**Kick-off: unmanned crop-survey helicopter**

Our agronomy customers photograph trial plots of peanuts and cotton every week, and walking the rows is too slow. They need a battery-powered unmanned helicopter with a main rotor and a tail rotor that carries a multispectral camera over the plots. We expect to build 20 a year. This is a premium product: reliability comes before price, but there is no money for large tooling.

**Given equipment**
- Camera: 0.7 kg, 84 x 108 x 66 mm, four M3 threads in its base at 70 x 90 mm. It must look straight down with a clear view.
- Drive battery: 44.4 V, 8 Ah, 302 x 50 x 66 mm, 2.15 kg. Customers already own these and their chargers.

**Targets**
- Take-off mass with camera and one drive battery: 11.3 kg.
- Cruise time: 15 minutes on one drive battery, and 25 minutes with a second one added in the field.
- The aircraft without its rotor blades must fit a pickup space 1.7 m long, 0.4 m wide and 0.6 m high. The main blades must fold back by hand, without tools.
- It must take a level landing at 2 m/s without damage.
- If the drive loses power, the pilot must still be able to steer it down.
- A safety pilot must be able to take over if the autopilot fails, and still have help with stability.
- A bystander must be able to stop the motor from outside the aircraft.
- It works in dusty, humid fields at up to 40 °C. It does not fly in rain. The camera and autopilot must stay free of dust.

Field crews will service it with hand tools. Wearing parts must come out without stripping the frame.

Processes, materials and suppliers are open.

**Design reasoning**

**Loads that size everything**

The brief asks for 11.3 kg. My parts add up to an estimated 11.8 kg. I size for 12.2 kg, a weight of 120 N, to keep some in hand. A second battery makes it 14.4 kg. Hover sets the battery time, full power sizes the drive, and the landing sizes the frame: 12.2 x 2² / 2 = 24.4 J.

**Rotor size against battery**

Two 800 mm blades, bolted 88 mm from the mast axis, give a 1,776 mm rotor. Ideal hover power is 120 x √(120 / (2 x 1.225 x 2.48)) = 533 W. With 600 mm blades it would be 690 W. At 60% rotor efficiency the shaft needs about 890 W, or 5.7 N m at 1,500 rpm. Two blades also fold back along the boom more simply than three. An electronic gyro steadies the rotor, so the head needs no flybar.

**One gear stage, wider than the frame**

The motor turns 450 rpm per volt, or 20,000 rpm unloaded at 44.4 V. A 12-tooth steel pinion and a 118-tooth gear reduce this by 9.83, which leaves the governor room above 1,500 rpm. Two smaller stages would fit between the side plates, but need another shaft and its bearings. I take the single stage and let the 119 mm gear stand out through a window in each plate. With the mast drawn and the lower servo rod on that side taken off, the gear stack comes out sideways.

The motor gives 12 N m at the rotor at its rating and 20 N m at peak. The gear is hobbed acetal, 13 mm wide. At 12 N m its teeth carry 12 / 0.059 = 203 N, about 203 / (13 x 0.43) = 36 MPa. At peak this is 61 MPa, close to what acetal stands, so the gear is a wearing part. Heat weakens acetal, so before release the gear must survive peak torque at 40 °C, or the controller's current limit must come down.

A 28 N m roller clutch in the gear's hub lets the rotor run on when power fails. The tail gear is fixed to the mast below it, so the tail keeps turning too. A 4 mm shanked bolt drives the mast: 20 / 0.012 = 1.67 kN on each shear plane, 133 MPa.

**Driving a tail rotor a metre away**

Balancing 20 N m at 1,052 mm takes 19 N of tail thrust, and I allow 0.6 N m at the tail shaft. A belt has fewer parts, but its tension must be set and checked in the field. I use a torque tube with mitre gears, and pin both boom ends so that the gear meshes set themselves.

The tube is 7.96 mm outside and 6 mm inside, and turns at 6,750 rpm. With one bearing in the middle, its 445 mm spans would whirl near 6,000 rpm. Two bearings leave a longest span of 315 mm and about 12,000 rpm, somewhat less with their rubber holders.

The boom is 25 x 1 mm drawn aluminium tube. The peak side thrust bends it with 19 x 0.846 = 16 N m at the rear clamp, or 37 MPa. Two braces steady it.

**Holding 3 kN of blade pull**

Each 255 g blade, with its centre about 0.48 m out, pulls with 0.255 x 157² x 0.48 = 3.0 kN. A thrust bearing in each grip takes this to an M6 screw in the end of a 12 mm spindle: 3,020 / 20.1 = 150 MPa. Hub and grips are 7075 aluminium, turned and milled. The spindle is 42CrMo4, hardened and ground. At 10 mm, full control would bend it to an estimated 710 MPa of about 900. Much of that reverses each turn, and a tired spindle throws a blade. At 12 mm it sees 710 / 1.2³ = 411 MPa, and must still pass a fatigue test at full control. The 12 mm thrust bearing is as wide as the radial one outside it, so both slide into one bore.

**Servo torque**

At 13 degrees of pitch each main blade twists back with about 0.5 N m. Over its 28 mm pitch arm that is 18 N, so the three swashplate servos share 36 N. Each needs 12 N x 32 mm = 0.38 N m, or an estimated 0.65 N m with full cyclic, and is rated at 1.1 N m. Two parallel rods join each servo to its crank, so their forces cancel at the pivot.

The tail blades need about 32 N at the slider, or 32 x 0.013 = 0.42 N m at the tail servo, rated at 0.6 N m.

**Plates, and batteries outside them**

Two 2 mm plates stand 60 mm apart, joined by milled blocks, beams and turned spacers. They are laser-cut from 7075, which needs no tooling. Carbon laminate for the flat parts would save an estimated 0.65 kg. So far I keep aluminium because it holds drilled and reamed seats well, and pay for it in mass.

The legs' crossbars under the floor reach down to 99 mm above ground, and the drive battery is too long to go between them. Laid flat below them it would leave 49 mm, and the legs use about 29 mm of that in a landing. So the drive battery stands on a ledge outside the right plate, and the left ledge takes the second one. With one fitted, the packs alone shift the balance 15 mm to the right, which cyclic control must trim out.

**Legs that give**

Three arched bows carry two tube skids. Aluminium bows of the same section would be about 40 times as stiff and raise the landing force about sixfold. Moulded nylon needs a tool that 60 bows a year do not repay. I mill them from cast PA6 plate.

Six legs share the energy, and at an estimated 11 N/mm each sees about 326 N. The legs taper for even stress: 62 mm from the centreline, 326 x 98 / 1,108 = 29 MPa. The peak is an estimated 36 MPa, against 55 for damp PA6. The crown rocks on two pads, so the legs can flex clear of the floor.

**A nose box for the camera**

Under the floor the camera would look between skids and bows. In the nose it sits 394 mm ahead of the mast, beyond the skid toes, and helps to balance the tail. Camera and autopilot share a box of sintered PA12 with a foam-sealed lid, a glass window and a cable grommet. Four rubber isolators let it rock at an estimated 15 to 20 Hz, below the rotor's 25 Hz. At 20 Hz they would magnify the rotor's shake 1 / ((25 / 20)² - 1) = 1.8 times, so if it measures that high, softer ones must bring it nearer 15.

Two bent angles carry the isolators. In a landing the box may see 35 g, which pulls each upper isolator with 525 N. That would bend 2 mm sheet to about 295 MPa, over its 193 MPa yield, so the angles are 3 mm thick: 295 x (2 / 3)² = 131 MPa.

The six cables fill only 40 of the 398 mm² in the grommet's bore, and one thin lead has a bare hole. Once the wiring is tested, a foam backing and neutral-cure silicone close both. The silicone also keeps the thin lead off the edge of its hole, and is renewed when a cable is changed. The autopilot's barometer must still feel the outside air: in a tight box, 10 °C of warming would raise the pressure by about 3% and make it read nearly 300 m too low. So a 4 mm tube with a dust filter in it goes through the grommet's silicone, under the plug cover.

**Three supplies**

The servos have their own battery and regulator, so they outlive the drive battery. A third battery, of 3 Ah, feeds the autopilot for two hours. Receivers and autopilot meet at a selector, with the gyro behind it, so the safety pilot keeps its help. The stop button opens a contactor in the drive supply. Heavy leads run through the floor to the speed controller, and most signal cables cross to the box through grommets.

Motor, servos, blades, bearings, mitre gears, clutch and the electronics, except one distribution board, are bought.

**Assembly and service**

Blocks, beams and spacers go on the right plate. The gear stack slides in, and the mast drops through it. Tail take-off and motor follow, then the left plate closes the frame. Floor, legs, swashplate and head come next, and then the controls, the finished boom, the box, the batteries and the blades. Motor mount and pinion bearing slide in slots, so the gear mesh is set from outside.

**Check against the brief**

- 20 a year without large tooling: met; the made parts are cut, bent, machined or sintered.
- Mass 11.3 kg: missed, at an estimated 11.8 kg. A third battery of 6 Ah would add another 0.44 kg. The flat parts must turn to carbon: 11.84 - 0.65 = 11.19 kg. Their bushed seats have to be worked out first, as the gear window leaves only 2.4 mm below the middle mast block's screws, too little for laminate. The bushes, the wider legs and the radio stop eat into the 0.1 kg to spare, so the finished aircraft must be weighed.
- Cruise of 15 and 25 minutes: to be tested; I estimate 18 and 32. At the 35 A that I allow for hover in the wiring, one battery would last 13.7 minutes; the 890 W above, at 80% drive efficiency, suggests nearer 25 A. With the usual fifth kept in reserve that gives 8 x 0.8 / 25 x 60 = 15.4 minutes, so if the measured current is higher, mass must come off. A parallel lead in the kit joins the second battery. Both must be fully charged first, or the fuller one surges into the other.
- Pickup space: met, at about 1,541 x 338 x 540 mm with the tail grips level.
- Folding by hand: met; the blades swing 104 degrees or more, of 90 needed. Folded tips must be supported: 60 N there would put 60 x 0.8 / 0.028 = 1.7 kN on a pitch rod that buckles near 350 N. A foam cradle in the kit clips on the boom behind the GPS antenna and leans forward over it to hold both tips, which end less than 8 mm behind the antenna. The same push at the worst place along a blade then puts at most 60 x 0.8 x 0.192 / 0.028 = 329 N on the rod. That is too near an estimated 350 N, so the rod must be thicker. The cradle stands in the path of the unfolded blades, so it is red, and taking it off is on the pre-flight list.
- Landing at 2 m/s: to be tested. The nose box's angles stay at 131 MPa, of 193. With the second battery, a level landing takes the bows from 36 to about 39 MPa, of 55. All the energy on one skid would take them to an estimated 52, or 57 with the second battery. That is over the 55, which falls further at 40 °C, so the legs must be wider.
- Steering without drive power and pilot takeover: provided, to be tested.
- Outside stop: missed while the rotor turns. The button is on the left plate, more than 0.8 m inside the edge of the disc, and a bystander would have to reach under the blades. A hand-held radio stop, kept outside the disc, must open the contactor too; what a lost signal does in flight has to be worked out.
- Camera's clear view: to be confirmed. The skid toes stay more than 50 degrees off the lens's axis, and the camera's data sheet must show that the lens sees less than that to each side.
- Dust in the box: not shown, even with the lid on its foam seal, silicone in both cable holes and a filter in the barometer's tube. Each catch's 5 mm stud turns in an open 5.1 mm hole, which needs a sealing ring, and then the box a dust test. Unfilled, the grommet alone would leave 398 - 40 = 358 mm² open.
- Damp, 40 °C and dust on the drive: to be tested. The drive gears run open, so they need a cover, or a replacement interval from a dusty run.
- Service: met for the main gear, which comes out through the window once one servo rod is off and the mast is drawn, with rotor head and swashplate. The mast bearings can then be pulled from their blocks, through the window and the frame's top. The take-off and its mitre gear slide out to the rear, once the boom, its clamps and the leads in the way are off.
- Cost: not costed.

The model that follows doesn't have the radio stop, the carbon parts, the thicker pitch rods, the wider legs, the catches' sealing rings, or the kit's cradle and parallel lead. All hold up its release, and so do the spindle's fatigue test and the main gear's test at 40 °C.

design.py (build123d, millimetres) builds the pieces and their assembly, and ends with product, the parts list, where each made piece names the folder of its shop programs. Its other words: bodies: what moves as one, the first standing still; joins: how the copies of a body hold; joints: a tree, each at 0 in the pose drawn; loops: pins that close a linkage; couples: gears, screws, belts and cables; cables: drawn only; order: each copy with the way it comes from, and how far; show: about six seconds of the product at work; yearly: how many are made in a year; spec: the ratings, loads, sizes and flows of such a product; drives: what moves each axis; tools: tool points with their payload; balances: it walks, flies, swims or balances. Part 1 of 4:

FILE: design.py
"""Battery helicopter for crop surveys: flybarless two-blade rotor, torque-tube tail, avionics box on the nose.

x points to the tail, y to the aircraft's right, z up; the mast stands at x = 0.
"""

from collections import defaultdict
from contextlib import contextmanager
from math import acos, asin, atan2, cos, degrees, dist, hypot, pi, radians, sin, sqrt, tan

from build123d import *


# ---- Frame
HALF_GAP, PLATE = 30, 2
OUTSIDE = HALF_GAP + PLATE
FLOOR_Z = 124
CLEAR = {2: 2.4, 2.5: 2.9, 3: 3.4, 4: 4.5}  # clearance holes by thread
CLOSE = 3.2  # close-fit M3 holes, drilled, for the screws that place a bearing
PLATE_OUTLINE = [(-207, FLOOR_Z, 2), (129, FLOOR_Z, 4), (150, 160, 20), (158, 178, 6), (154, 194, 20), (154, 237, 5), (182, 260, 30),
                 (212, 273, 5), (212, 320, 5), (101, 362, 30), (30, 372, 40), (-38, 372, 4), (-38, 402, 6.5), (-52, 402, 6.5), (-52, 359, 4),
                 (-140, 357, 30), (-227, 335, 4), (-227, 279, 6), (-207, 270, 5)]
GEAR_WINDOW = [(-63, 314), (-63, 283), (-51, 282), (-22, 275), (22, 275), (50, 282), (62, 283), (62, 314)]  # the gear stack comes out through it
NOSE_WINDOW = [(-200, 322), (-167, 322), (-167, 341), (-178, 341), (-200, 334)]
WINDOWS = [(77, 116, 293, 310), (154, 186, 294, 313), (-36, 3, 168, 185), (61, 109, 166, 186), (-109, -97, 135, 162)]  # x0, x1, z0, z1
SPACERS = [(-124, 347), (-220, 287), (-160, 294), (-161, 228), (-181, 192), (-43, 155), (116, 155), (118, 257), (-44, 256), (-30, 271), (-67, 193)]
TOP_SPACER, BRACE_FOOT = (-45, 394), (152, 181)
BEAM_W, BEAM_H, BEAM_PITCH, BEAM_SCREW_Z, BEAM_HOLES = 16, 14, 9, 9, 36
BOWS_X, BELLY_X = (-153, 82, 112), (-74, -1)
TRAY_X, TRAY_HALF = (-207, 128), 86
DECK_Z, DECK_SCREWS = 318, [(-197, 313), (-197, 304), (-187, 313), (-156, 313)]

# ---- Landing gear
SKID_Y, SKID_Z, SKID_D = 160, 9, 12
SKID_TAIL, SKID_RUN, SKID_BEND, SKID_RADIUS, SKID_TOE = 180, 464, 24, 48, 48
BOW_RAKE, BOW_EDGE, FOOT_D, FOOT_L, FOOT_BOSS = 39, 3.5, 18, 25, 10.5
BOW_LEG = [(62, -14, 3, 23, 17), (81, -16, 13, 22, 16), (98, -22, 29, 21.5, 14.5), (114, -34, 45, 21, 12.5), (127, -49.5, 55, 20.5, 11),
           (141, -71, 61, 19.5, 9.5), (152, -93, 65, 18.5, 8.5), (158, -108, 68, 18, 8)]  # y, z, slope, width, thickness: tapered for even stress
CROWN_W, CROWN_T, CROWN_HALF = 28, 20, 42  # the bow's straight middle
BOW_PAD_W, BOW_PAD_H, BOW_PAD_R, BOW_PAD_SLOPE = 8, 3, 9, 40  # the crown rocks on a pad at each screw, and the legs spring clear of the tray
BOW_GROOVE_W, BOW_GROOVE_L, BOW_GROOVE_R, BOW_SEAT = 10, 46, 25, 15.5  # the screws seat up in this groove, and the ribs beside it take the tension undrilled
BOW_WASHER_D, BOW_WASHER_T = 9, 2

# ---- Main drive: 118 / 12 from the motor, 108 / 24 to the tail
MODULE, MAIN_TEETH, PINION_TEETH, TAIL_TEETH, SPUR_TEETH, MITRE_TEETH = 1, 118, 12, 108, 24, 18
SHIFT, BACKLASH, MITRE_BACK = 0.35, 0.1, 16
MOTOR_X = -MODULE * (MAIN_TEETH + PINION_TEETH) / 2
TAKEOFF_X = MODULE * (TAIL_TEETH + SPUR_TEETH) / 2
MAST_D, MAST_FOOT, MAST_TOP = 12, 259, 507
BLOCK_T, BLOCK_SCREWS, MAST_BLOCKS = 9, 22, [(266.5, 1), (318, -1), (366, 1)]  # height, and the way the bearing seat opens
SHAFT_BLOCK_T, SHAFT_BLOCK_SCREWS = 8, 24
MAST_SEAT, SHAFT_SEAT, GRIP_SEAT, TAIL_GRIP_SEAT, SLIDER_SEAT = 23.98, 12.99, 20.99, 9.99, 13.99  # N7, for bearings 6901, 686, 6801, MR105 and MR148
SHAFT_BLOCKS = [(MOTOR_X, 278, 1), (TAKEOFF_X, 274, 1), (TAKEOFF_X, 322, -1)]
MOTOR_Z, MOTOR_D, MOTOR_H, MOUNT_T, MOUNT_SCREWS, MOTOR_HOLES = 325, 45, 58, 8, 30, 30
MESH_SLOT = 1.2  # the motor mount and the pinion's bearing slide in the plates, so the backlash is set from outside
MAIN_GEAR_Z, MAIN_FACE, MAIN_WEB, MAIN_BOLTS_R = 293, 13, (4.5, 8.5), 23
FREEWHEEL_D, FREEWHEEL_ENDS, FREEWHEEL_SEAT, CLUTCH_SEAT, CLUTCH_L = 38, (-6, 19), 26.98, 25.97, 16  # for two bearings 6704 and the clutch HF2016 between them
TAIL_GEAR_Z, TAIL_FACE, TAIL_GEAR_BORE, DRIVE_FLAT = 285, 5, 40, 13
TAIL_GEAR_BOLTS = [(u, v) for u in (-23.5, 23.5) for v in (-7, 7)]
SLEEVE_Z, SLEEVE_D, DRIVE_BOLT_Z = 275.5, 20, 280.2
TAKEOFF_Z, SPUR_Z, SPUR_FACE, SPUR_SCREW = 272, 284.5, 6, -3
PINION_Z, PINION_FACE, PINION_SCREW = 292, 15, 18.5

# ---- Rotor head
HUB_Z, AZIMUTH, PITCH = 521, -54, 12
HUB_HALF, HUB_D, HUB_STEM, HUB_BOLT_Z = 24, 24, 64, 467
STEM_D, STEM_FLAT, STEM_FLAT_L, STEM_SLIT = 18.5, 8.25, 15.5, 20
GRIP_R, GRIP_D, GRIP_FLAT, GRIP_SHOULDER, FORK_R, FORK_D, FORK_HALF, ROOT_T, BOLT_R = 26, 28, 13, 22, 70, 28, 12.5, 14, 88
GRIP_BUSH_D, GRIP_BUSH_FLANGE, GRIP_GAP = 8, 1, 3.5  # GRIP_GAP lies between the thrust bearing and the outer radial one
ARM_SCREWS, PITCH_ARM = (36, 45), 28
BLADE_L, CHORD, DROOP = 800, 66, 34
SWASH_Z, SWASH_R, INNER_R = 423, 41, 24
SWASH_RACE, SWASH_FOOT = (-10.5, -6.5), -13  # the bearing's two faces, and the outer ring's underside
RETAINER_T, RETAINER_SCREWS_R, SWASH_CLAMP_T, CLAMP_SCREWS_R = 1, 13.2, 1.5, 20.6  # the rings that trap the bearing
DRIVER_Z, DRIVER_HALF, DRIVER_ARM, DRIVER_LINK = 447.5, 11, 30, 32

# ---- Controls
BALL_SEAT, BALL_HEAD, EYE_L, ROD_D = 4, 3, 16, 2.5  # a rod end: from its ball to its seat, to the screw's head, and to the end of its shank
PIVOT_D, PIVOT_L, PIVOT_EYE = 4, 5, 4.7
CRANK_AT, CRANK_ARM, LIFT, HORN_R = (12, 340), 32, 25, 13  # LIFT: degrees above neutral at which the cranks stand
CRANK_Y, CRANK_T, CRANK_H, LEVER_HALF = 34, 5, 12.5, 8
SIDE_SERVO, REAR_SERVO, REAR_SERVO_STAND = (-111, 300), (88.5, 344.5), 15.5
SERVO_L, SERVO_W, SERVO_TAB, SERVO_EYE, HORN_FACE = 40, 20, 2.5, 4.3, 14.5  # standard servo, 40 x 20 with eyes at 48 x 10
EYELET_FLANGE = 1
# The controller uses this much of the servos' 90 degrees: -12 to +13 of collective pitch with 10 of swashplate tilt, and -20 to +32 at the tail.
SERVO_RANGE, TAIL_SERVO_RANGE = [-35, 17], [-22, 22]
FOLD, TAIL_FOLD = (-105.5, 104), (-111.5, 90)  # from straight, until a blade meets its grip
LAG, TAIL_LAG = (3.5, -1.5), (0, -10)  # how the blades lie on their bolts at rest; turning pulls them straight
SERVO_HOLES = [(u, v) for u in (-34, 14) for v in (-5, 5)]

# ---- Boom and tail
BOOM_Z, BOOM_D, BOOM_WALL, TAIL_X = 302, 25, 1, 1052
SLEEVE_FLANGE, SLEEVE_L = 13, 34
DRIVE_ENDS = (TAKEOFF_X + MITRE_BACK, TAIL_X - MITRE_BACK)
BOOM_X = (DRIVE_ENDS[0] + SLEEVE_FLANGE, DRIVE_ENDS[1] - SLEEVE_FLANGE)
LOCK_IN, TUBE_IN, PIN_IN, FORK_SLOT, TUBE_BEARINGS = 11, 38, 47, 2.2, (400, 690)
BOOM_L, TUBE_L = BOOM_X[1] - BOOM_X[0], DRIVE_ENDS[1] - DRIVE_ENDS[0] - 2 * TUBE_IN
BOOM_PIN_FLOOR, BOOM_PINS = 9.2, {"Front boom pin": 14, "Rear boom pin": 10}  # shoulder screws that set both mitre meshes
TUBE_D = 7.96  # ground, so that the bearings slide along it to be glued
FRAME_CLAMPS, CLAMP_BOLTS = (133, 198), 17
TAIL_SERVO = (252, -26, 278.5)
STABILISER_X, GPS_CLAMPS, BRACE_X, DECK_PAD, DECK_HOLES, PINCH, CLAMP_EAR = 522, (618, 726), 770, 18, 22, 19, 7.5
GUIDES_X, RING_BOLT, BRACE_TIES_X = (507, 781), 19.5, (320, 540)
GPS_AT, GPS_D, GPS_BOLTS, GPS_PLATE, WHIP_AT, WHIP_L = (748, -22), 89, 30, 3, (535, 55), 232
STABILISER = [(476, 0, 90), (480, 48, 60), (503, 88, 30), (530, 97, 20), (584, 97, 4), (567, 50, 60), (562, 0, 60)]
COMPASS_X, TIES_X = 874, (855, 893)
CASE_X, CASE_HALF, CASE_H, CASE_BOLTS, CHEEK_T = (990, 1035), 17, 19.5, 15.5, 4
THROUGH_X, CHEEK_X, FIN_NOSE_X, POST_X, BRACKET_HOLES = 999, 1012, 979, 1067, [(994, 9.5), (1005.5, 9.5)]
FIN = [(959, 301, 3), (995, 333, 8), (1047, 337, 1), (1030, 316, 4), (1026, 290, 10), (1027, 262, 30), (1076, 136, 1), (1043, 152, 15)]
FIN_WINDOWS = [[(1003, 329), (1036, 332), (1025, 320)], [(970, 295), (991, 295), (991, 279), (982, 279)], [(988, 269), (1016, 269), (1032, 224), (1014, 224)],
               [(1018, 217), (1033, 217), (1058, 162), (1049, 163)]]
TAIL_Y, TAIL_GRIP_R, TAIL_BOLT_R, TAIL_ARM, TAIL_BLADE_L = 62, 9, 38, 11, 115
TAIL_GRIP_D, TAIL_SHOULDER, TAIL_FORK_R, TAIL_FORK_HALF, TAIL_ROOT_T = 16, 7, 28, 7, 5
TAIL_BUSH_D, TAIL_BUSH_FLANGE, TAIL_GAP = 5, 0.8, 1.5
SLIDER_Y, YOKE_Y, YOKE_BORE, TAIL_LINK, SLIDER_BALL, SLIDER_RING_T = 33, 44, 7.5, 19, 15, 6.4
TAIL_CRANK, CRANK_DROP, CUP_D, CUP_T = 28, 26, 8, 2.6

# ---- Nose box
BOX_X, BOX_L, BOX_W, BOX_Z, BOX_H, SEAM, BOX_WALL, BOX_R = -328, 234, 162, 140, 119, 73, 2.5, 6
MOUNT_Z, BOX_BEAMS_Z, ANGLE_L, ANGLE_W, ANGLE_H, ANGLE_T = 196, (164, 228), 92, 23, 13, 3
# On this pattern the box rocks at 15 to 20 Hz: above the autopilot's band, and below the rotor's 25 Hz.
ISOLATORS, ISOLATOR_L, ISOLATOR_NECK, ISOLATOR_BACK = [(y, MOUNT_Z + v) for y in (-45, 45) for v in (-38, 38)], 10, 9, 3
REAR_RIB_H, REAR_RIB_T, CROSS_RIB_H, CROSS_RIB_T = 14, 5, 20, 6
CATCHES, CATCH_Z, CATCH_PAD, CATCH_SCREWS, LUG_W, LUG_T, LID_SLIDE = (-39, 86), 93, 8.5, [(-7.5, -6.5), (7.5, 6.5)], 18, 4, 9
LID_PEGS, SEAL_GAP, SEAL_T, WINDOW_D, WINDOW_T, CABLE_HOLE, CABLE_HOLE_AT = (-75, 25), 1, 1.5, 46, 2, 26, (95.5, 46)
LEAD_HOLE, COVER_PLUG_U = (20, 106), 13
COVER_AT, COVER_L, COVER_H, COVER_T = (87.5, 58), 55, 102, 11
COVER_HOLES = [(u, v) for u in (-22.5, 22.5) for v in (-46, 46)]
SHADE_X, SHADE_L, SHADE_W, SHADE_GAP = 6, 208, 112, 4
CAMERA_X, PILOT_X = -66, 24
CAMERA_HOLES = [(u, v) for u in (-35, 35) for v in (-45, 45)]
PILOT_HOLES = [(u, v) for u in (-32, 32) for v in (-50, 50)]

# ---- Electrics and packs
BOARD_AT, BOARD_W, BOARD_H, BOARD_STAND = (-120, 240), 65, 74, 6
BOARD_HOLES = [(u, v) for u in (-28.5, 28.5) for v in (-33, 33)]
PLUS_PADS, MINUS_PADS = [(u, -19.5) for u in (-20, -3, 2)], [(u, -25) for u in (-17, -12, -7)]  # spare pads on the supply, for a meter or another load
SERVO_SOCKETS, SERVO_SOCKET_V, BOARD_INLET, BOARD_PLUG = (-18, -6, 6, 18), 20, (-10.5, -18), (27.5, -14)
TOGGLE_AT, BUTTON_AT, SOCKETS, SOCKET_HOLES = (-79, 253), (-46, 217), [(-75, 218), (-59, 218)], 26
DOUBLER, MODEM_WINDOW = (-38, 112, 203, 254), (24, 92, 218, 240)
DOUBLER_BOLTS = [(x, z) for x in (-32, 106) for z in (209, 248)]
MODEM_AT, MODEM_HOLES = (58, 229), [(u, v) for u in (-38, 38) for v in (-16, 16)]
SELECTOR_AT = (-13, 228)
SELECTOR_HOLES = [(u, s * v) for u, v in ((-10, 16), (-4, 10), (2, 16), (10, 16)) for s in (-1, 1)]
COOLER_AT, SERVICE_AT, EARTH_AT = (-192, 268), (-83.5, 216), (-177, 228)
RECEIVER_AT, BOARD_RECEIVER_AT = (172, 274), (-99, 247)
CONTROLLER_X, CONTROLLER_HOLES = -170, [(u, v) for u in (-24, 24) for v in (-15, 15)]
SUPPLY_AT, SUPPLY_SIZE, SUPPLY_TIE = (-176, -16, 31), (16, 24, 38), 19.5  # over the nose deck
GYRO_X, GYRO = -37, (36, 26, 14)
STRAPS_X, STRAP_W, STRAP_T, STRAP_Z = (-122, 45), 20, 1.5, 191
PACK_X, PACK_Y, PACK, PAD, SHELF_PAD = -14, 36, (302, 50, 66), (280, 4, 12), (90, 30, 2)
PADS_Z = (138, 160)  # clear of the screws' heads
SHELF_X, SHELF_Z, SHELF_W, SHELF_H, SHELF_BOLTS = (-187, 113), 196, 54, 20, (-170, -65, 0, 95)
UPPER_Y, UPPER_PACKS = 38, {"Avionics pack": (60, (104, 36, 60)), "Servo pack": (-135, (102, 38, 56))}

X, Y, Z = Vector(1, 0, 0), Vector(0, 1, 0), Vector(0, 0, 1)
ON_BASE = (Align.CENTER, Align.CENTER, Align.MIN)


def polar(r, angle):
    return r * cos(radians(angle)), r * sin(radians(angle))


def heading(a, b):
    return degrees(atan2(b[1] - a[1], b[0] - a[0]))


def moved(points, to, angle=0):
    c, s = polar(1, angle)
    return [(to[0] + u * c - v * s, to[1] + u * s + v * c) for u, v in points]


def side_point(p, y):
    return Vector(p[0], y, p[1])


# ---- Places that follow from the sizes
SIDE_LINE, REAR_LINE = heading(SIDE_SERVO, CRANK_AT), heading(CRANK_AT, REAR_SERVO)
SIDE_HORN, REAR_HORN = SIDE_LINE + 90 - LIFT, REAR_LINE + 90 + LIFT
CRANK_BALL = moved([polar(CRANK_ARM, 180 - LIFT)], CRANK_AT)[0]
LEVER_TIP = moved([polar(CRANK_ARM, LIFT)], CRANK_AT)[0]
SIDE_ROD_Y = OUTSIDE + HORN_FACE + BALL_SEAT
REAR_ROD_Y = SIDE_ROD_Y + REAR_SERVO_STAND
LEVER_Y = CRANK_Y + CRANK_H + 0.2
A_ARM_L = dist(LEVER_TIP, (SWASH_R, SWASH_Z)) - EYE_L
TAIL_CRANK_AT = Vector(TAIL_X - TAIL_CRANK, SLIDER_Y, BOOM_Z - CRANK_DROP)
PUSHROD_ENDS = (Vector(TAIL_SERVO) + (0, HORN_R, -HORN_FACE - BALL_SEAT), TAIL_CRANK_AT + (0, -TAIL_CRANK, -PIVOT_EYE / 2 - BALL_SEAT))
TAIL_PITCH = degrees(asin((YOKE_Y + TAIL_LINK - TAIL_Y) / TAIL_ARM))
BRACE_TAB, BRACE_EYE, PUSHROD_D = 5, 14, 5
BRACE_ENDS = (Vector(BRACE_FOOT[0], OUTSIDE + BRACE_TAB / 2, BRACE_FOOT[1]), Vector(BRACE_X, CLAMP_EAR + BRACE_TAB / 2, BOOM_Z - PINCH))
BRACE_L = round((BRACE_ENDS[1] - BRACE_ENDS[0]).length) - 2 * BRACE_EYE - 1
BOX_BEAM_X = BOX_X + BOX_L / 2 + ISOLATOR_L
BOOM_PIN_X = (BOOM_X[0] + LOCK_IN, BOOM_X[1] - LOCK_IN)
RODS = {  # between the balls, less what the two rod ends add
    "Side rod": round(dist(SIDE_SERVO, CRANK_AT)) - EYE_L,
    "Rear rod": round(dist(REAR_SERVO, CRANK_AT)) - EYE_L,
    "Swash rod": round(SWASH_Z - CRANK_BALL[1]) - EYE_L,
    "Pitch rod": round(HUB_Z + polar(PITCH_ARM, PITCH)[1] - SWASH_Z) - EYE_L,
}
PUSHROD_L = round((PUSHROD_ENDS[1] - PUSHROD_ENDS[0]).length) - 2 * EYE_L - 2

# ---- Screws through the side plates
BLOCK_HOLES = [(s * BLOCK_SCREWS / 2, z) for z, _ in MAST_BLOCKS for s in (-1, 1)]
PINION_BLOCK_HOLES, *TAKEOFF_HOLES = [[(x + s * SHAFT_BLOCK_SCREWS / 2, z) for s in screws] for (x, z, _), screws in zip(SHAFT_BLOCKS, [(-1, 0, 1), (-1, 0, 1), (-1, 1)])]
MOUNT_HOLES = [(MOTOR_X + s * MOUNT_SCREWS / 2, MOTOR_Z - MOUNT_T / 2) for s in (-1, 1)]
TAKEOFF_HOLES, MESH_SLOTS = sum(TAKEOFF_HOLES, []), PINION_BLOCK_HOLES + MOUNT_HOLES
BEAM_END_HOLES = [(x + s * BEAM_PITCH / 2, FLOOR_Z + BEAM_SCREW_Z) for x in BOWS_X + BELLY_X for s in (-1, 1)]
BOX_BEAM_HOLES = [(BOX_BEAM_X + BEAM_SCREW_Z, z + s * BEAM_PITCH / 2) for z in BOX_BEAMS_Z for s in (-1, 1)]
FRAME_SCREWS = BLOCK_HOLES + TAKEOFF_HOLES + MESH_SLOTS + BEAM_END_HOLES + SPACERS + [TOP_SPACER]
CLAMP_HOLES = [(x, BOOM_Z + s * CLAMP_BOLTS) for x in FRAME_CLAMPS for s in (-1, 1)]
SOCKET_SCREWS = [(x, z + s * SOCKET_HOLES / 2) for x, z in SOCKETS for s in (-1, 1)]
SHELF_HOLES = [(x, SHELF_Z + SHELF_H - 6) for x in SHELF_BOLTS]
GROMMET_AT, SERVO_PACK_WAY, REAR_WAY, TRAY_WAY = (-176, 212), (-176, 272), (139, 215), (-108, 0)  # holes for cables
GROMMET_D = 16
PLUG, PLUG_AT, PLUG_IN = (24, 12, 23), (72, 170), 6  # AS150U, in the front of the flight pack
FUSE, FUSE_LEADS, SERVO_FUSE, AVIONICS_FUSE = (26, 14, 16), 10, (-205, 12, 316), (100, HALF_GAP, 230)


# ---- Half sections of the turned pieces, as (radius, height)
def stepped(outside, inside=None):
    """A half section from steps (diameter, from, to) along the outside and along the bore."""
    inside = inside or [(0, outside[0][1], outside[-1][2])]
    return [(d / 2, z) for d, *ends in outside for z in ends] + [(d / 2, z) for d, *ends in inside for z in ends][::-1]


def broken(section, size=0.3):
    """The half section with a lead-in chamfer on each square outer corner."""
    points = []
    for a, p, b in zip(section[-1:] + section, section, section[1:] + section[:1]):
        back, on = dist(a, p), dist(p, b)
        turn = ((p[0] - a[0]) * (b[1] - p[1]) - (p[1] - a[1]) * (b[0] - p[0])) / (back * on)
        if turn > 0.99 and p[0] > 0 and min(back, on) > 2.5 * size:
            points += [tuple(u + (v - u) * size / length for u, v in zip(p, q)) for q, length in ((a, back), (b, on))]
        else:
            points.append(p)
    return points


def tapped_ends(d, length, thread, depth):
    return stepped([(d, 0, length)], [(thread, 0, depth), (0, depth, length - depth), (thread, length - depth, length)])


def tip_d(teeth, shift=0):
    return MODULE * (teeth + 2 + 2 * shift)


SPINDLE_HALF, CROSS_SHAFT_L = 61.5, LEVER_Y + REAR_ROD_Y - BALL_SEAT
SPACER = tapped_ends(6, 2 * HALF_GAP, 3, 13)
TAIL_POST = tapped_ends(6, 2 * CASE_HALF, 3, 9)
BOARD_POST = stepped([(6, 0, BOARD_STAND)], [(3, 0, BOARD_STAND)])
MAST = stepped([(MAST_D, 0, MAST_TOP - MAST_FOOT)], [(6, 0, MAST_TOP - MAST_FOOT)])
MAST_COLLAR = stepped([(15.5, 0, 0.6), (21, 0.6, 8)], [(MAST_D, 0, 8)])
CLUTCH_SLEEVE = stepped([(SLEEVE_D, 0, 36.5), (22, 36.5, 37.5), (15.5, 37.5, 38)], [(MAST_D, 0, 38)])  # the clutch's raceway, h6
MAIN_GEAR_HUB = stepped([(FREEWHEEL_D, FREEWHEEL_ENDS[0], 0), (54, 0, MAIN_WEB[0]), (FREEWHEEL_D, MAIN_WEB[0], FREEWHEEL_ENDS[1])],
                        [(FREEWHEEL_SEAT, FREEWHEEL_ENDS[0], -2), (CLUTCH_SEAT, -2, 15), (FREEWHEEL_SEAT, 15, FREEWHEEL_ENDS[1])])
MAIN_GEAR = stepped([(tip_d(MAIN_TEETH, -SHIFT), 0, MAIN_FACE)], [(104, 0, MAIN_WEB[0]), (FREEWHEEL_D, *MAIN_WEB), (104, MAIN_WEB[1], MAIN_FACE)])
TAIL_GEAR = stepped([(tip_d(TAIL_TEETH), 0, TAIL_FACE)], [(TAIL_GEAR_BORE, 0, TAIL_FACE)])
SPUR = stepped([(8, -6.5, -6), (16, -6, 0), (tip_d(SPUR_TEETH), 0, SPUR_FACE)], [(6, -6.5, SPUR_FACE)])
TAKEOFF_SHAFT = stepped([(6, 0, 52)])
SPINDLE = tapped_ends(12, 2 * SPINDLE_HALF, 6, 18)
SPINDLE_WASHER_T = 2
SPINDLE_WASHER = stepped([(13.8, 0, SPINDLE_WASHER_T)], [(6.4, 0, SPINDLE_WASHER_T)])  # reaches over the bearing's inner ring, and passes between the grip's bushes
DAMPER_WASHER = stepped([(17, 0, 1.2), (14.6, 1.2, GRIP_R - HUB_HALF)], [(12.1, 0, GRIP_R - HUB_HALF)])
HUB = [(STEM_D / 2, -HUB_STEM), (STEM_D / 2, 16 - HUB_STEM), (11.8, -HUB_D / 2 - 2), (11.8, -HUB_D / 2), (27.5, -HUB_D / 2), (27.5, HUB_D / 2), (0, HUB_D / 2), (0, -13), (MAST_D / 2, -13), (MAST_D / 2, -HUB_STEM)]
GRIP_L = BOLT_R + 12 - GRIP_R
# The grip's shoulder and the spacer both reach under the thrust bearing's ball track.
# It is waisted at the fork's root, where a folded blade comes closest.
GRIP = [(GRIP_D / 2, 0), (GRIP_D / 2, 36), (13, 40), (13, FORK_R - GRIP_R + 4), (FORK_D / 2, FORK_R - GRIP_R + 10), (FORK_D / 2, GRIP_L - 6), (13.5, GRIP_L - 2.5), (12, GRIP_L),
        *stepped([], [(GRIP_SEAT, 0, 5), (16, 5, 16), (14, 16, GRIP_SHOULDER), (21, GRIP_SHOULDER, GRIP_L)])]  # H7 outside the shoulder: the thrust bearing slides in past the radial one's seat
GRIP_SPACER = stepped([(20.7, 0, GRIP_GAP - 0.5), (14.6, GRIP_GAP - 0.5, GRIP_GAP)], [(12.1, 0, GRIP_GAP)])  # its rim centres it until the spindle is in
GRIP_BUSH = stepped([(GRIP_BUSH_D + 0.03, ROOT_T / 2, FORK_HALF), (11, FORK_HALF, FORK_HALF + GRIP_BUSH_FLANGE)], [(5, ROOT_T / 2, FORK_HALF + GRIP_BUSH_FLANGE)])
SWASH_INNER = stepped([(30.01, *SWASH_RACE), (32, SWASH_RACE[1], -4), (2 * (INNER_R - BALL_SEAT), -4, 4)], [(22.6, SWASH_RACE[0], -5), (20, -5, -3.5), (21.96, -3.5, 4)])
SWASH_OUTER = [(22.6, SWASH_FOOT), (SWASH_R - BALL_SEAT, -4), (SWASH_R - BALL_SEAT, 4), (32, 4), (32, -2.5), (25.5, SWASH_RACE[1]), (18.49, SWASH_RACE[1]), (18.49, SWASH_RACE[0]),
               (17.5, SWASH_RACE[0]), (17.5, SWASH_FOOT)]
RETAINER_SCREWS, CLAMP_SCREWS = [polar(RETAINER_SCREWS_R, 45 + 90 * k) for k in range(4)], [polar(CLAMP_SCREWS_R, 120 * k) for k in range(3)]
RACE_SCREWS = [(*polar(12.9, 45 + 180 * k), 4) for k in range(2)]  # their washers keep the centre ball's race in
CROSS_SHAFT = stepped([(4.97, 0, CROSS_SHAFT_L)], [(3, 0, 9), (0, 9, CROSS_SHAFT_L)])
BUSH_BORE, SLIDER_BORE = 5.03, 6.08  # pressing closes them by 0.03
FRAME_BUSH = stepped([(11, -1, 0), (8.04, 0, 4)], [(BUSH_BORE, -1, 4)])
CRANK_BUSH = stepped([(11, -1, 0), (8.04, 0, CRANK_H)], [(BUSH_BORE, -1, CRANK_H)])
BEARING_SLEEVE = stepped([(BOOM_D, 0, SLEEVE_FLANGE), (22.9, SLEEVE_FLANGE, SLEEVE_L)], [(SHAFT_SEAT, 0, 5), (11, 5, SLEEVE_L - 5), (SHAFT_SEAT, SLEEVE_L - 5, SLEEVE_L)])
COUPLER_D, FORK_MOUTH, CENTRE_HOLE = 5.98, 3.4, 2  # ground to slide through its bearings, which are bonded on
COUPLER = [(COUPLER_D / 2, -9), (COUPLER_D / 2, SLEEVE_L), (4, SLEEVE_L), (4, SLEEVE_L + 2), (2.9, SLEEVE_L + 2), (2.9, PIN_IN + 3), (2.4, PIN_IN + 5), (0, PIN_IN + 5), (0, -9)]
TAIL_SHAFT_Y = -CASE_HALF - CHEEK_T
TAIL_SHAFT = stepped([(6, 0, TAIL_Y + 6 - TAIL_SHAFT_Y)])
TAIL_SLEEVE = stepped([(8, 0, MITRE_BACK + 6)], [(6.1, 0, MITRE_BACK + 6)])
TAIL_SPINDLE = 25.5
TAIL_HUB = stepped([(5, -TAIL_SPINDLE, -TAIL_GRIP_R), (6.6, -TAIL_GRIP_R, -7), (11, -7, -3.3), (14, -3.3, 3.3), (11, 3.3, 7), (6.6, 7, TAIL_GRIP_R), (5, TAIL_GRIP_R, TAIL_SPINDLE)],
                   [(3, -TAIL_SPINDLE, -15.5), (0, -15.5, 15.5), (3, 15.5, TAIL_SPINDLE)])
TAIL_GRIP_L = TAIL_BOLT_R + 6 - TAIL_GRIP_R
TAIL_GRIP = [(15, 0), (15, 6), (TAIL_GRIP_D / 2, 6), (TAIL_GRIP_D / 2, TAIL_GRIP_L - 2.5), (6.5, TAIL_GRIP_L),
             *stepped([], [(TAIL_GRIP_SEAT, 0, 4), (7, 4, TAIL_SHOULDER), (TAIL_GRIP_SEAT, TAIL_SHOULDER, TAIL_GRIP_L)])]
TAIL_SPACER = stepped([(9.7, 0, TAIL_GAP - 0.4), (6.4, TAIL_GAP - 0.4, TAIL_GAP)], [(5.1, 0, TAIL_GAP)])
TAIL_BUSH = stepped([(TAIL_BUSH_D + 0.02, TAIL_ROOT_T / 2, TAIL_FORK_HALF), (7, TAIL_FORK_HALF, TAIL_FORK_HALF + TAIL_BUSH_FLANGE)], [(3, TAIL_ROOT_T / 2, TAIL_FORK_HALF + TAIL_BUSH_FLANGE)])
SLIDER = stepped([(9.8, -6, -4), (8.005, -4, 4), (YOKE_BORE + 0.04, 4, 16)], [(SLIDER_BORE, -6, 16)])


# ---- Sketches and features that many pieces share
def outline(points, radius=0):
    """A closed outline; a third number in a point rounds that corner."""
    if sum(a[0] * b[1] - b[0] * a[1] for a, b in zip(points, points[1:] + points[:1])) < 0:
        points = points[::-1]
    with BuildSketch() as sketch:
        Polygon(*[p[:2] for p in points], align=None)
        for p in points:
            if r := p[2] if len(p) > 2 else radius:
                fillet(sketch.vertices().sort_by_distance((p[0], p[1], 0))[0], r)
    return sketch.sketch


def window(x0, x1, y0, y1, radius=3):
    return outline([(x0, y0), (x1, y0), (x1, y1), (x0, y1)], radius)


def lever(a, ra, b, rb):
    """Two eyes and the tangents between them."""
    line, spread = heading(a, b), degrees(acos((ra - rb) / dist(a, b)))
    with BuildSketch() as sketch:
        add(outline([moved([polar(r, line + s * spread)], p)[0] for p, r, s in ((a, ra, 1), (a, ra, -1), (b, rb, -1), (b, rb, 1))]))
        for p, r in ((a, ra), (b, rb)):
            with Locations(p):
                Circle(r)
    return sketch.sketch


def half_section(section, lead_in=0.3):
    return Plane.XZ * outline(broken(section, lead_in) if lead_in else section)


def circles(points, d, mode=Mode.SUBTRACT):
    with Locations(*points):
        Circle(d / 2, mode=mode)


def holes(points, way, d, depth, mode=Mode.SUBTRACT):
    with Locations(*[Plane(p, z_dir=way).location for p in points]):
        Cylinder(d / 2, depth, align=ON_BASE, mode=mode)


def bosses(points, way, d, height):
    holes(points, way, d, height, Mode.ADD)


def seat(at, way, d, depth, lead_in=0.4):
    """A bore for a bearing, bush or shaft, with its lead-in."""
    holes([at], way, d, depth)
    with Locations(Plane(at, z_dir=way).location):
        Cone(d / 2 + lead_in, d / 2, lead_in, align=ON_BASE, mode=Mode.SUBTRACT)


def block(x0, x1, y0, y1, z0, z1, mode=Mode.ADD):
    with Locations(((x0 + x1) / 2, (y0 + y1) / 2, (z0 + z1) / 2)):
        Box(abs(x1 - x0), abs(y1 - y0), abs(z1 - z0), mode=mode)


def end_holes(xs, z):
    """Tapped M3 holes in the two faces that meet the side plates."""
    for side in (-1, 1):
        holes([(x, side * HALF_GAP, z) for x in xs], -side * Y, 3, 8.5)


def waisted(half, waist):
    """The plan of a block between the side plates."""
    quarter = [(half, -HALF_GAP, 1), (half, -19, 2), (waist, -12, 6), (waist, 12, 6), (half, 19, 2), (half, HALF_GAP, 1)]
    return outline(quarter + [(-x, -y, r) for x, y, r in quarter])


def flank(teeth, shift, backlash):
    """Radius and half angle of an involute tooth at its root, middle and tip."""
    pitch, pressure = MODULE * teeth / 2, radians(20)
    base, root, tip = pitch * cos(pressure), pitch - MODULE * (1.25 - shift), pitch + MODULE * (1 + shift)
    involute = lambda a: tan(a) - a
    half = (MODULE * (pi / 2 + 2 * shift * tan(pressure)) - backlash) / (2 * pitch) + involute(pressure)
    return [(r, degrees(half - involute(acos(min(base / r, 1))))) for r in (root, (root + tip) / 2, tip)]


def gear_outline(teeth, shift=0):
    side = flank(teeth, shift, BACKLASH)
    edges = []
    for k in range(teeth):
        up, down, following = ([polar(r, 360 * n / teeth + s * a) for r, a in side] for n, s in ((k, -1), (k, 1), (k + 1, -1)))
        edges += [Edge.make_three_point_arc(*up), Edge.make_line(up[2], down[2]), Edge.make_three_point_arc(*down[::-1]), Edge.make_line(down[0], following[0])]
    with BuildSketch() as sketch:
        add(Face(Wire(edges)))
    return sketch.sketch


# ---- Frame
def side_plate_blank():
    """What both side plates have: x along the aircraft, y upward."""
    with BuildSketch() as sketch:
        add(outline(PLATE_OUTLINE))
        add([outline(GEAR_WINDOW, 4), outline(NOSE_WINDOW, 2), *[window(*w) for w in WINDOWS]], mode=Mode.SUBTRACT)
        add([window(x - STRAP_W / 2 - 1, x + STRAP_W / 2 + 1, STRAP_Z - 2, STRAP_Z + 2, 1) for x in STRAPS_X], mode=Mode.SUBTRACT)
        with Locations(Location(moved([(-10, 0)], SIDE_SERVO, SIDE_LINE)[0], SIDE_LINE)):
            RectangleRounded(SERVO_L + 1, SERVO_W + 1, 1, mode=Mode.SUBTRACT)
        circles(BLOCK_HOLES + TAKEOFF_HOLES, CLOSE)
        circles(BEAM_END_HOLES + BOX_BEAM_HOLES + SPACERS + CLAMP_HOLES + DECK_SCREWS + [TOP_SPACER, BRACE_FOOT], CLEAR[3])
        circles(moved(SERVO_HOLES, SIDE_SERVO, SIDE_LINE) + moved(SERVO_HOLES, REAR_SERVO), CLEAR[2.5])
        with Locations(*MESH_SLOTS):
            SlotCenterToCenter(MESH_SLOT, CLEAR[3], mode=Mode.SUBTRACT)
        circles([CRANK_AT], 8)
        circles([(35, 341)], 9)
        circles([(131, 169), (103, 144), (-60, 144), (117, 324), (112, 275), (-130, 338), (145, 294), (191, 274)], 4)
    return sketch.sketch


def make_left_plate():
    with BuildPart() as plate:
        with BuildSketch():
            add(side_plate_blank())
            add([window(*MODEM_WINDOW, 2), window(-70, -53, 243, 266, 2)], mode=Mode.SUBTRACT)
            with Locations(COOLER_AT):
                RectangleRounded(11, 50, 1, mode=Mode.SUBTRACT)
            with Locations(*SOCKETS):
                RectangleRounded(9, 15, 1, mode=Mode.SUBTRACT)
            circles(moved(BOARD_HOLES, BOARD_AT) + moved(MODEM_HOLES, MODEM_AT) + DOUBLER_BOLTS + [EARTH_AT], CLEAR[3])
            with Locations(SERVICE_AT):
                RectangleRounded(3.4, 34, 0.5, mode=Mode.SUBTRACT)
            circles(moved(SELECTOR_HOLES, SELECTOR_AT) + SOCKET_SCREWS, CLEAR[2])
            circles([GROMMET_AT], GROMMET_D)
            circles([REAR_WAY], 9)
            with Locations(BOARD_AT):
                RectangleRounded(50, 56, 3, mode=Mode.SUBTRACT)  # for the board's sockets
            circles([TOGGLE_AT, BUTTON_AT], 6.3)
        extrude(amount=PLATE)
    return plate.part


def make_right_plate():
    with BuildPart() as plate:
        with BuildSketch():
            add(side_plate_blank())
            with Locations((REAR_SERVO[0] - 10, REAR_SERVO[1])):
                RectangleRounded(SERVO_L + 1, SERVO_W + 1, 1, mode=Mode.SUBTRACT)
            circles(SHELF_HOLES, CLEAR[3])
            circles([SERVO_PACK_WAY, REAR_WAY], GROMMET_D)
        extrude(amount=PLATE)
    return plate.part


def make_doubler():
    with BuildPart() as plate:
        with BuildSketch():
            add(window(*DOUBLER))
            add(window(*MODEM_WINDOW, 2), mode=Mode.SUBTRACT)
            circles(moved(MODEM_HOLES, MODEM_AT) + DOUBLER_BOLTS, CLEAR[3])
            circles(moved(SELECTOR_HOLES, SELECTOR_AT), CLEAR[2])
        extrude(amount=PLATE)
    return plate.part


def make_tray():
    """The floor, whose edges are the ledges for the flight packs."""
    with BuildPart() as tray:
        with BuildSketch():
            add(window(*TRAY_X, -TRAY_HALF, TRAY_HALF, 5))
            circles([(x, s * BEAM_HOLES / 2) for x in BOWS_X + BELLY_X for s in (-1, 1)], CLEAR[3])
            with Locations(*[(x, s * (HALF_GAP - 1.5)) for x in STRAPS_X for s in (-1, 1)]):
                RectangleRounded(STRAP_W + 2, 4, 1, mode=Mode.SUBTRACT)
            add(window(16, 68, -20, 20, 6), mode=Mode.SUBTRACT)
            circles([TRAY_WAY], GROMMET_D)
        extrude(amount=PLATE)
    return tray.part


def bent_angle(x0, x1, width, height, thick=PLATE):
    """Sheet bent along x, on an inside radius of its own thickness."""
    with BuildPart() as piece:
        with BuildSketch(Plane.YZ.offset(x0)):
            add(outline([(0, height), (0, 0, 2 * thick), (width, 0), (width, thick), (thick, thick, thick), (thick, height)]))
        extrude(amount=x1 - x0)
    return piece.part


ANGLE_EYES = [(z - MOUNT_Z, y - OUTSIDE) for y, z in ISOLATORS if y > 0]
ANGLE_SCREWS = [(z - MOUNT_Z, x - BOX_BEAM_X) for x, z in BOX_BEAM_HOLES]


def make_box_angle():
    """Stands out from a side plate, and carries two of the box's isolators."""
    with BuildPart() as bracket:
        add(bent_angle(-ANGLE_L / 2, ANGLE_L / 2, ANGLE_W, ANGLE_H, ANGLE_T))
        holes(ANGLE_EYES, Z, ISOLATOR_NECK, ANGLE_T)
        holes([(x, 0, z) for x, z in ANGLE_SCREWS], Y, CLEAR[3], ANGLE_T)
    return bracket.part


def make_shelf():
    """A bent angle for the two small packs; the straps pass through its corner."""
    with BuildPart() as shelf:
        add(bent_angle(*SHELF_X, SHELF_W, SHELF_H))
        for x in STRAPS_X:
            block(x - STRAP_W / 2 - 1, x + STRAP_W / 2 + 1, 0, 8, 0, 8, Mode.SUBTRACT)
        holes([(x, 0, z - SHELF_Z) for x, z in SHELF_HOLES], Y, CLEAR[3], PLATE)
    return shelf.part


def make_beam():
    with BuildPart() as beam:
        with BuildSketch():
            RectangleRounded(BEAM_W, 2 * HALF_GAP, 1)
            RectangleRounded(10, 24, 3.5, mode=Mode.SUBTRACT)
            circles([(0, s * BEAM_HOLES / 2) for s in (-1, 1)], 3)
        extrude(amount=BEAM_H)
        end_holes((-BEAM_PITCH / 2, BEAM_PITCH / 2), BEAM_SCREW_Z)
    return beam.part


def turned(section, lead_in=0.3):
    with BuildPart() as piece:
        revolve(half_section(section, lead_in), Axis.Z)
    return piece.part


def make_spacer():
    return turned(SPACER)


def make_board_post():
    return turned(BOARD_POST)


def make_nose_deck():
    """Carries the speed controller, and on a bridge clear of it the servo supply; it closes the frame's front above the box."""
    front, rear, wall, rail, depth, bridge, leg = -205, -138, 3, 10, 50, (-166, -152), 3.5
    (x, y, top), (length, width, _) = SUPPLY_AT, SUPPLY_SIZE
    with BuildPart() as deck:
        block(front, rear, -HALF_GAP, HALF_GAP, -wall, 0)
        block(front, front + wall, -HALF_GAP, HALF_GAP, -depth, 0)
        for side in (-1, 1):
            block(front, rear, side * HALF_GAP, side * (HALF_GAP - rail), -rail, 0)
            block(front, -192, side * HALF_GAP, side * (HALF_GAP - rail), -19, 0)
            holes([(x, side * HALF_GAP, z - DECK_Z) for x, z in DECK_SCREWS], -side * Y, 2.3, rail)
            block(*bridge, side * HALF_GAP, side * (HALF_GAP - leg), 0, top)
        block(*bridge, -HALF_GAP, HALF_GAP, top - 4, top)
        block(x - length / 2 - 2.2, x + length / 2 + 2.2, -HALF_GAP, y + width / 2 + wall, top - 4, top + 4)
        block(x - length / 2 - 0.2, x + length / 2 + 0.2, y - width / 2 - 0.2, y + width / 2, top, top + 4, Mode.SUBTRACT)
        block(x - length / 2, x + length / 2, y + width / 2, y + width / 2 + wall, top, top + SUPPLY_TIE + 7)
        holes(moved(CONTROLLER_HOLES, (CONTROLLER_X, 0)), -Z, CLEAR[3], wall)
        extrude(window(-152, -141, -9, 9), amount=-wall, mode=Mode.SUBTRACT)  # for the controller's leads
        holes([(front, v, -32) for v in (-12, 0, 12)], X, 8, wall)
    return deck.part


# ---- Landing gear
def make_bow():
    """An arch of rounded rectangular section, raked forward; z = 0 lies against the tray."""
    drop, middle = FLOOR_Z - PLATE - SKID_Z, BOW_PAD_H + CROWN_T / 2
    inner, outer, flank = (BEAM_HOLES - BOW_PAD_W) / 2, (BEAM_HOLES + BOW_PAD_W) / 2, BOW_PAD_H / tan(radians(BOW_PAD_SLOPE))
    with BuildPart() as bow:
        extrude(Plane.YZ * outline([(0, -BOW_PAD_H), (inner - flank, -BOW_PAD_H, BOW_PAD_R), (inner, 0), (outer, 0), (outer + flank, -BOW_PAD_H, BOW_PAD_R), (CROWN_HALF, -BOW_PAD_H),
                                    (CROWN_HALF, -BOW_PAD_H - CROWN_T), (0, -BOW_PAD_H - CROWN_T)]), amount=CROWN_W / 2, both=True)
        fillet(bow.faces().filter_by(Axis.X).edges().filter_by(Axis.Z, reverse=True), BOW_EDGE)
        for y, z, slope, width, thickness in [(CROWN_HALF, -middle, 0, CROWN_W, CROWN_T), *BOW_LEG]:
            forward = BOW_RAKE * (z + middle) / (drop - middle)
            with BuildSketch(Plane((forward, y, z), x_dir=X, z_dir=(0, *polar(1, -slope)))):
                RectangleRounded(width, thickness, BOW_EDGE)
        loft()
        bosses([(-BOW_RAKE - 12, SKID_Y, -drop)], X, FOOT_D, FOOT_L)
        bosses([(-BOW_RAKE, SKID_Y - FOOT_BOSS, -drop)], Y, 8.5, 5)
        holes([(-BOW_RAKE - 12, SKID_Y, -drop)], X, SKID_D + 0.2, FOOT_L)
        holes([(-BOW_RAKE, SKID_Y - FOOT_BOSS, -drop)], Y, 4, 6)
        mirror(about=Plane.XZ)
        with BuildSketch(Plane.YZ), Locations((0, -BOW_SEAT - BOW_GROOVE_R)):
            SlotCenterToCenter(BOW_GROOVE_L, 2 * BOW_GROOVE_R)
        extrude(amount=BOW_GROOVE_W / 2, both=True, mode=Mode.SUBTRACT)
        holes([(0, s * BEAM_HOLES / 2, 0) for s in (-1, 1)], -Z, CLEAR[3], BOW_SEAT)
    return bow.part


def make_skid():
    with BuildPart() as skid:
        with BuildLine(Plane.XZ):
            run = Line((0, 0), (-SKID_RUN, 0))
            bend = JernArc(run @ 1, run % 1, SKID_RADIUS, -SKID_BEND)
            Line(bend @ 1, bend @ 1 + bend % 1 * SKID_TOE)
        with BuildSketch(Plane.YZ):
            Circle(SKID_D / 2)
            Circle(SKID_D / 2 - 1, mode=Mode.SUBTRACT)
        sweep()
    return skid.part


# ---- Main drive
def make_mast_block():
    with BuildPart() as piece:
        extrude(waisted(17, 15), amount=BLOCK_T / 2, both=True)
        holes([(0, 0, -BLOCK_T / 2)], Z, 21, BLOCK_T)
        seat((0, 0, BLOCK_T / 2), -Z, MAST_SEAT, 6)
        end_holes((-BLOCK_SCREWS / 2, BLOCK_SCREWS / 2), 0)
    return piece.part


def shaft_carrier(plan, screws):
    with BuildPart() as piece:
        extrude(plan, amount=SHAFT_BLOCK_T / 2, both=True)
        holes([(0, 0, -SHAFT_BLOCK_T / 2)], Z, 11, SHAFT_BLOCK_T)
        seat((0, 0, SHAFT_BLOCK_T / 2), -Z, SHAFT_SEAT, 5)
        end_holes([s * SHAFT_BLOCK_SCREWS / 2 for s in screws], 0)
    return piece.part


def make_shaft_block():
    return shaft_carrier(waisted(16, 10), (-1, 0, 1))

def make_take_off_block():
    """Carries the take-off's mitre gear; the boom is pinned up against the pad on its tongue, which sets the other gear."""
    pin_x, pad = BOOM_PIN_X[0] - TAKEOFF_X, SHAFT_BLOCKS[2][1] - BOOM_Z - BOOM_D / 2
    half = [(-10, 12, 6), (-16, 19, 2), (-16, HALF_GAP, 1), (16, HALF_GAP, 1), (16, 14, 6), (pin_x + 6, 6, 3)]
    with BuildPart() as piece:
        add(shaft_carrier(outline(half + [(x, -y, r) for x, y, r in half[::-1]]), (-1, 1)))
        extrude(window(pin_x - 14, pin_x + 5, -5, 5), amount=pad)
        holes([(pin_x, 0, pad)], -Z, PIVOT_D, pad + SHAFT_BLOCK_T / 2)
    return piece.part


def make_motor_mount():
    with BuildPart() as mount:
        with BuildSketch():
            RectangleRounded(42, 2 * HALF_GAP, 2)
            circles([(0, 0)], 17)
            circles([(0, s * MOTOR_HOLES / 2) for s in (-1, 1)], CLEAR[4])
        extrude(amount=MOUNT_T)
        end_holes((-MOUNT_SCREWS / 2, MOUNT_SCREWS / 2), MOUNT_T / 2)
    return mount.part


def make_mast():
    with BuildPart() as mast:
        revolve(half_section(MAST, 0.5), Axis.Z)
        holes([(0, -MAST_D / 2, DRIVE_BOLT_Z - MAST_FOOT)], Y, 4.1, MAST_D)
        holes([(0, -MAST_D / 2, HUB_BOLT_Z - MAST_FOOT)], Y, 4, MAST_D)
    return mast.part


def make_mast_collar():
    with BuildPart() as collar:
        revolve(half_section(MAST_COLLAR), Axis.Z)
        holes([(10.5, 0, 4.3)], -X, 4, 6)
    return collar.part


def make_clutch_sleeve():
    with BuildPart() as sleeve:
        revolve(half_section(CLUTCH_SLEEVE), Axis.Z)
        holes([(0, -SLEEVE_D / 2, DRIVE_BOLT_Z - SLEEVE_Z)], Y, 4.1, SLEEVE_D)
    return sleeve.part


def make_tail_gear_hub():
    """A bar on the foot of the sleeve. Its lip leaves the freewheel's bearings 0.1 of end play under the sleeve's collar."""
    seat_z, lip = TAIL_GEAR_Z - SLEEVE_Z, MAIN_GEAR_Z + FREEWHEEL_ENDS[0] - 0.1 - SLEEVE_Z
    with BuildPart() as hub:
        extrude(window(-28, 28, -DRIVE_FLAT, DRIVE_FLAT, 5), amount=seat_z)
        with BuildSketch(Plane.XY.offset(seat_z)):
            Circle(TAIL_GEAR_BORE / 2)
            Rectangle(TAIL_GEAR_BORE, 2 * DRIVE_FLAT, mode=Mode.INTERSECT)
        extrude(amount=1.5)
        bosses([(0, 0, 0)], Z, 22.2, lip)
        seat((0, 0, lip), -Z, SLEEVE_D, lip, 0.2)
        holes([(0, -DRIVE_FLAT, DRIVE_BOLT_Z - SLEEVE_Z)], Y, 4.1, 2 * DRIVE_FLAT)
        holes(TAIL_GEAR_BOLTS, Z, 3, seat_z)
    return hub.part


def make_main_gear_hub():
    with BuildPart() as hub:
        revolve(half_section(MAIN_GEAR_HUB), Axis.Z)
        holes([polar(MAIN_BOLTS_R, 60 * k) for k in range(6)], Z, 3, MAIN_WEB[0])
    return hub.part


def toothed(section, teeth, shift, face):
    """A turned blank with involute teeth from z = 0 up."""
    with BuildPart() as gear:
        revolve(half_section(section, 0), Axis.Z)
        with BuildSketch():
            Circle(tip_d(teeth, shift) / 2 + 1)
            add(gear_outline(teeth, shift), mode=Mode.SUBTRACT)
        extrude(amount=face, mode=Mode.SUBTRACT)
    return gear.part


def make_main_gear():
    with BuildPart() as gear:
        add(toothed(MAIN_GEAR, MAIN_TEETH, -SHIFT, MAIN_FACE))
        holes([polar(MAIN_BOLTS_R, 60 * k) for k in range(6)], Z, CLEAR[3], MAIN_FACE)
        holes([polar(39, 30 + 60 * k) for k in range(6)], Z, 20, MAIN_FACE)
    return gear.part


def make_tail_gear():
    with BuildPart() as gear:
        add(toothed(TAIL_GEAR, TAIL_TEETH, 0, TAIL_FACE))
        holes(TAIL_GEAR_BOLTS, Z, CLEAR[3], TAIL_FACE)
        holes([polar(38, 60 * k) for k in range(6)], Z, 18, TAIL_FACE)
    return gear.part


def make_spur():
    with BuildPart() as gear:
        add(toothed(SPUR, SPUR_TEETH, 0, SPUR_FACE))
        holes([(8, 0, SPUR_SCREW)], -X, 3, 6)
    return gear.part


def set_screw_flats(heights):
    """Flats 0.5 deep on a 6 mm shaft, facing +x."""
    for z in heights:
        block(2.5, 4, -3, 3, z - 2.2, z + 2.2, Mode.SUBTRACT)


MITRE_SCREW = 13
TAKEOFF_FLATS = (SPUR_Z + SPUR_SCREW - TAKEOFF_Z, BOOM_Z + MITRE_SCREW - TAKEOFF_Z)


def make_takeoff_shaft():
    with BuildPart() as shaft:
        revolve(half_section(TAKEOFF_SHAFT), Axis.Z)
        set_screw_flats(TAKEOFF_FLATS)
    return shaft.part


# ---- Rotor head
def make_hub():
    """The spindle lies along x, through two dampers; the cross bolt draws the slit stem shut on the mast."""
    half = HUB_D / 2
    with BuildPart() as hub:
        revolve(half_section(HUB), Axis.Z)
        block(-30, 30, -30, 30, -half, half, Mode.SUBTRACT)
        block(-half, half, -half, half, -half, half)
        bosses([(-HUB_HALF, 0, 0)], X, HUB_D + 1, 2 * HUB_HALF)
        holes([(-HUB_HALF, 0, 0)], X, 13.5, 2 * HUB_HALF)
        for side in (-1, 1):
            seat((side * HUB_HALF, 0, 0), -side * X, 18, 10)
            block(-half, half, side * STEM_FLAT, side * half, -HUB_STEM, STEM_FLAT_L - HUB_STEM, Mode.SUBTRACT)
        block(-half, half, -0.5, 0.5, -HUB_STEM, STEM_SLIT - HUB_STEM, Mode.SUBTRACT)
        holes([(0, -half, HUB_BOLT_Z - HUB_Z)], Y, 4, HUB_D)
    return hub.part


def make_spindle():
    return turned(SPINDLE)


def make_damper_washer():
    return turned(DAMPER_WASHER, 0)


def make_spindle_washer():
    return turned(SPINDLE_WASHER, 0)


def make_grip():
    """z runs along the blade, y up, and the blade leads toward -x."""
    fork, bolt = FORK_R - GRIP_R, BOLT_R - GRIP_R
    with BuildPart() as grip:
        revolve(half_section(GRIP), Axis.Z)
        extrude(Plane.YZ * window(-ROOT_T / 2, ROOT_T / 2, fork, GRIP_L + 10, 2), amount=GRIP_D, both=True, mode=Mode.SUBTRACT)
        for side in (-1, 1):
            block(-GRIP_D, GRIP_D, side * FORK_HALF, side * GRIP_D, fork + 4, GRIP_L, Mode.SUBTRACT)
        block(-GRIP_D, -GRIP_FLAT, -GRIP_D, GRIP_D, 0, 25, Mode.SUBTRACT)
        holes([(0, -FORK_HALF, bolt)], Y, GRIP_BUSH_D, 2 * FORK_HALF)
        holes([(-GRIP_FLAT, 0, r - GRIP_R) for r in ARM_SCREWS], X, 3, 8)
    return grip.part


def make_grip_spacer():
    return turned(GRIP_SPACER, 0)


def make_grip_bush():
    """Fills the bearing bore's hollow in a cheek: it bears flat on the blade's root, and leaves the bolt no free span. z = 0 lies in the blade's middle."""
    return turned(GRIP_BUSH, 0.2)


def make_pitch_arm():
    """x runs along the blade from the mast, y toward the leading edge."""
    pad, thick = GRIP_FLAT + 4, 8
    with BuildPart() as arm:
        extrude(outline([(50, GRIP_FLAT), (50, pad, 1), (31.5, pad, 3.5), (13, PITCH_ARM + 4, 4), (BALL_SEAT, PITCH_ARM + 4, 1), (BALL_SEAT, PITCH_ARM - 4, 1),
                         (11, PITCH_ARM - 4, 4), (GRIP_R, GRIP_FLAT, 1)]), amount=thick / 2, both=True)
        holes([(r, GRIP_FLAT, 0) for r in ARM_SCREWS], Y, CLEAR[3], pad - GRIP_FLAT)
        holes([(BALL_SEAT, PITCH_ARM, 0)], X, 2.5, 7)
    return arm.part


def make_swash_inner():
    with BuildPart() as ring:
        revolve(half_section(SWASH_INNER), Axis.Z)
        for k in range(4):
            holes([polar(INNER_R - BALL_SEAT, 90 * k)], polar(-1, 90 * k), 2.5, 7)
        holes([(*p, SWASH_RACE[0]) for p in RETAINER_SCREWS], Z, 2, 6.5)
        holes(RACE_SCREWS, -Z, 2, 5.5)
    return ring.part


def make_swash_retainer():
    """Holds the bearing's inner ring up against its shoulder."""
    with BuildPart() as ring:
        with BuildSketch():
            Circle(16)
            circles([(0, 0)], 21.8)
            circles(RETAINER_SCREWS, CLEAR[2])
        extrude(amount=RETAINER_T)
    return ring.part


def make_swash_clamp():
    """Holds the bearing's outer ring down on its lip."""
    with BuildPart() as ring:
        with BuildSketch():
            Circle(20.5)
            circles(CLAMP_SCREWS, 5.4, Mode.ADD)
            circles([(0, 0)], 35.2)
            circles(CLAMP_SCREWS, 2)
        extrude(amount=SWASH_CLAMP_T)
    return ring.part


def make_swash_outer():
    arm = 8
    with BuildPart() as ring:
        revolve(half_section(SWASH_OUTER), Axis.Z)
        with BuildSketch() as star:
            Circle(21.5)
            with PolarLocations(25, 3):
                Rectangle(30, arm)
            fillet([v for v in star.vertices() if hypot(v.X, v.Y) < 22], 5.5)
        extrude(amount=15, both=True, mode=Mode.INTERSECT)
        for k in range(3):
            holes([polar(SWASH_R - BALL_SEAT, 120 * k)], polar(-1, 120 * k), 2.5, 5.2)
        holes([(*p, SWASH_FOOT) for p in CLAMP_SCREWS], Z, CLEAR[2], SWASH_RACE[1] - SWASH_FOOT)
    return ring.part


def make_driver():
    """Clamps on the mast, and carries the two arms that turn the swashplate."""
    thick, ear, pinch = 11, 5, 10.5
    with BuildPart() as collar:
        with BuildSketch():
            half = [(-9, 5, 3), (-5, DRIVER_HALF, 2), (5, DRIVER_HALF, 2), (7.3, ear, 2.2), (14, ear, 1)]
            add(outline(half + [(x, -y, r) for x, y, r in half[::-1]]))
        extrude(amount=thick / 2, both=True)
        seat((0, 0, thick / 2), -Z, MAST_D, thick)
        block(0, 14, -0.5, 0.5, -thick, thick, Mode.SUBTRACT)
        for side in (-1, 1):
            holes([(0, side * DRIVER_HALF, 0)], -side * Y, 3, 6)
        holes([(pinch, -ear, 0)], Y, CLEAR[2.5], ear)
        holes([(pinch, ear, 0)], -Y, 2.5, ear)
    return collar.part


def make_driver_arm():
    with BuildPart() as arm:
        with BuildSketch():
            add(lever((0, 0), 4.5, (DRIVER_ARM, 0), 4))
            circles([(0, 0), (DRIVER_ARM, 0)], PIVOT_D)
        extrude(amount=PIVOT_EYE)
    return arm.part


def make_driver_link():
    reach = DRIVER_LINK - EYE_L
    with BuildPart() as link:
        extrude(outline([(-4, -4, 3.6), (reach, -3, 0.5), (reach, 3, 0.5), (-4, 4, 3.6)]), amount=3, both=True)
        bosses([(0, 0, 0)], Z, 6.5, DRIVER_HALF)
        holes([(0, 0, DRIVER_HALF)], -Z, 3, 7)
        holes([(reach, 0, 0)], -X, 2.5, 9)
    return link.part
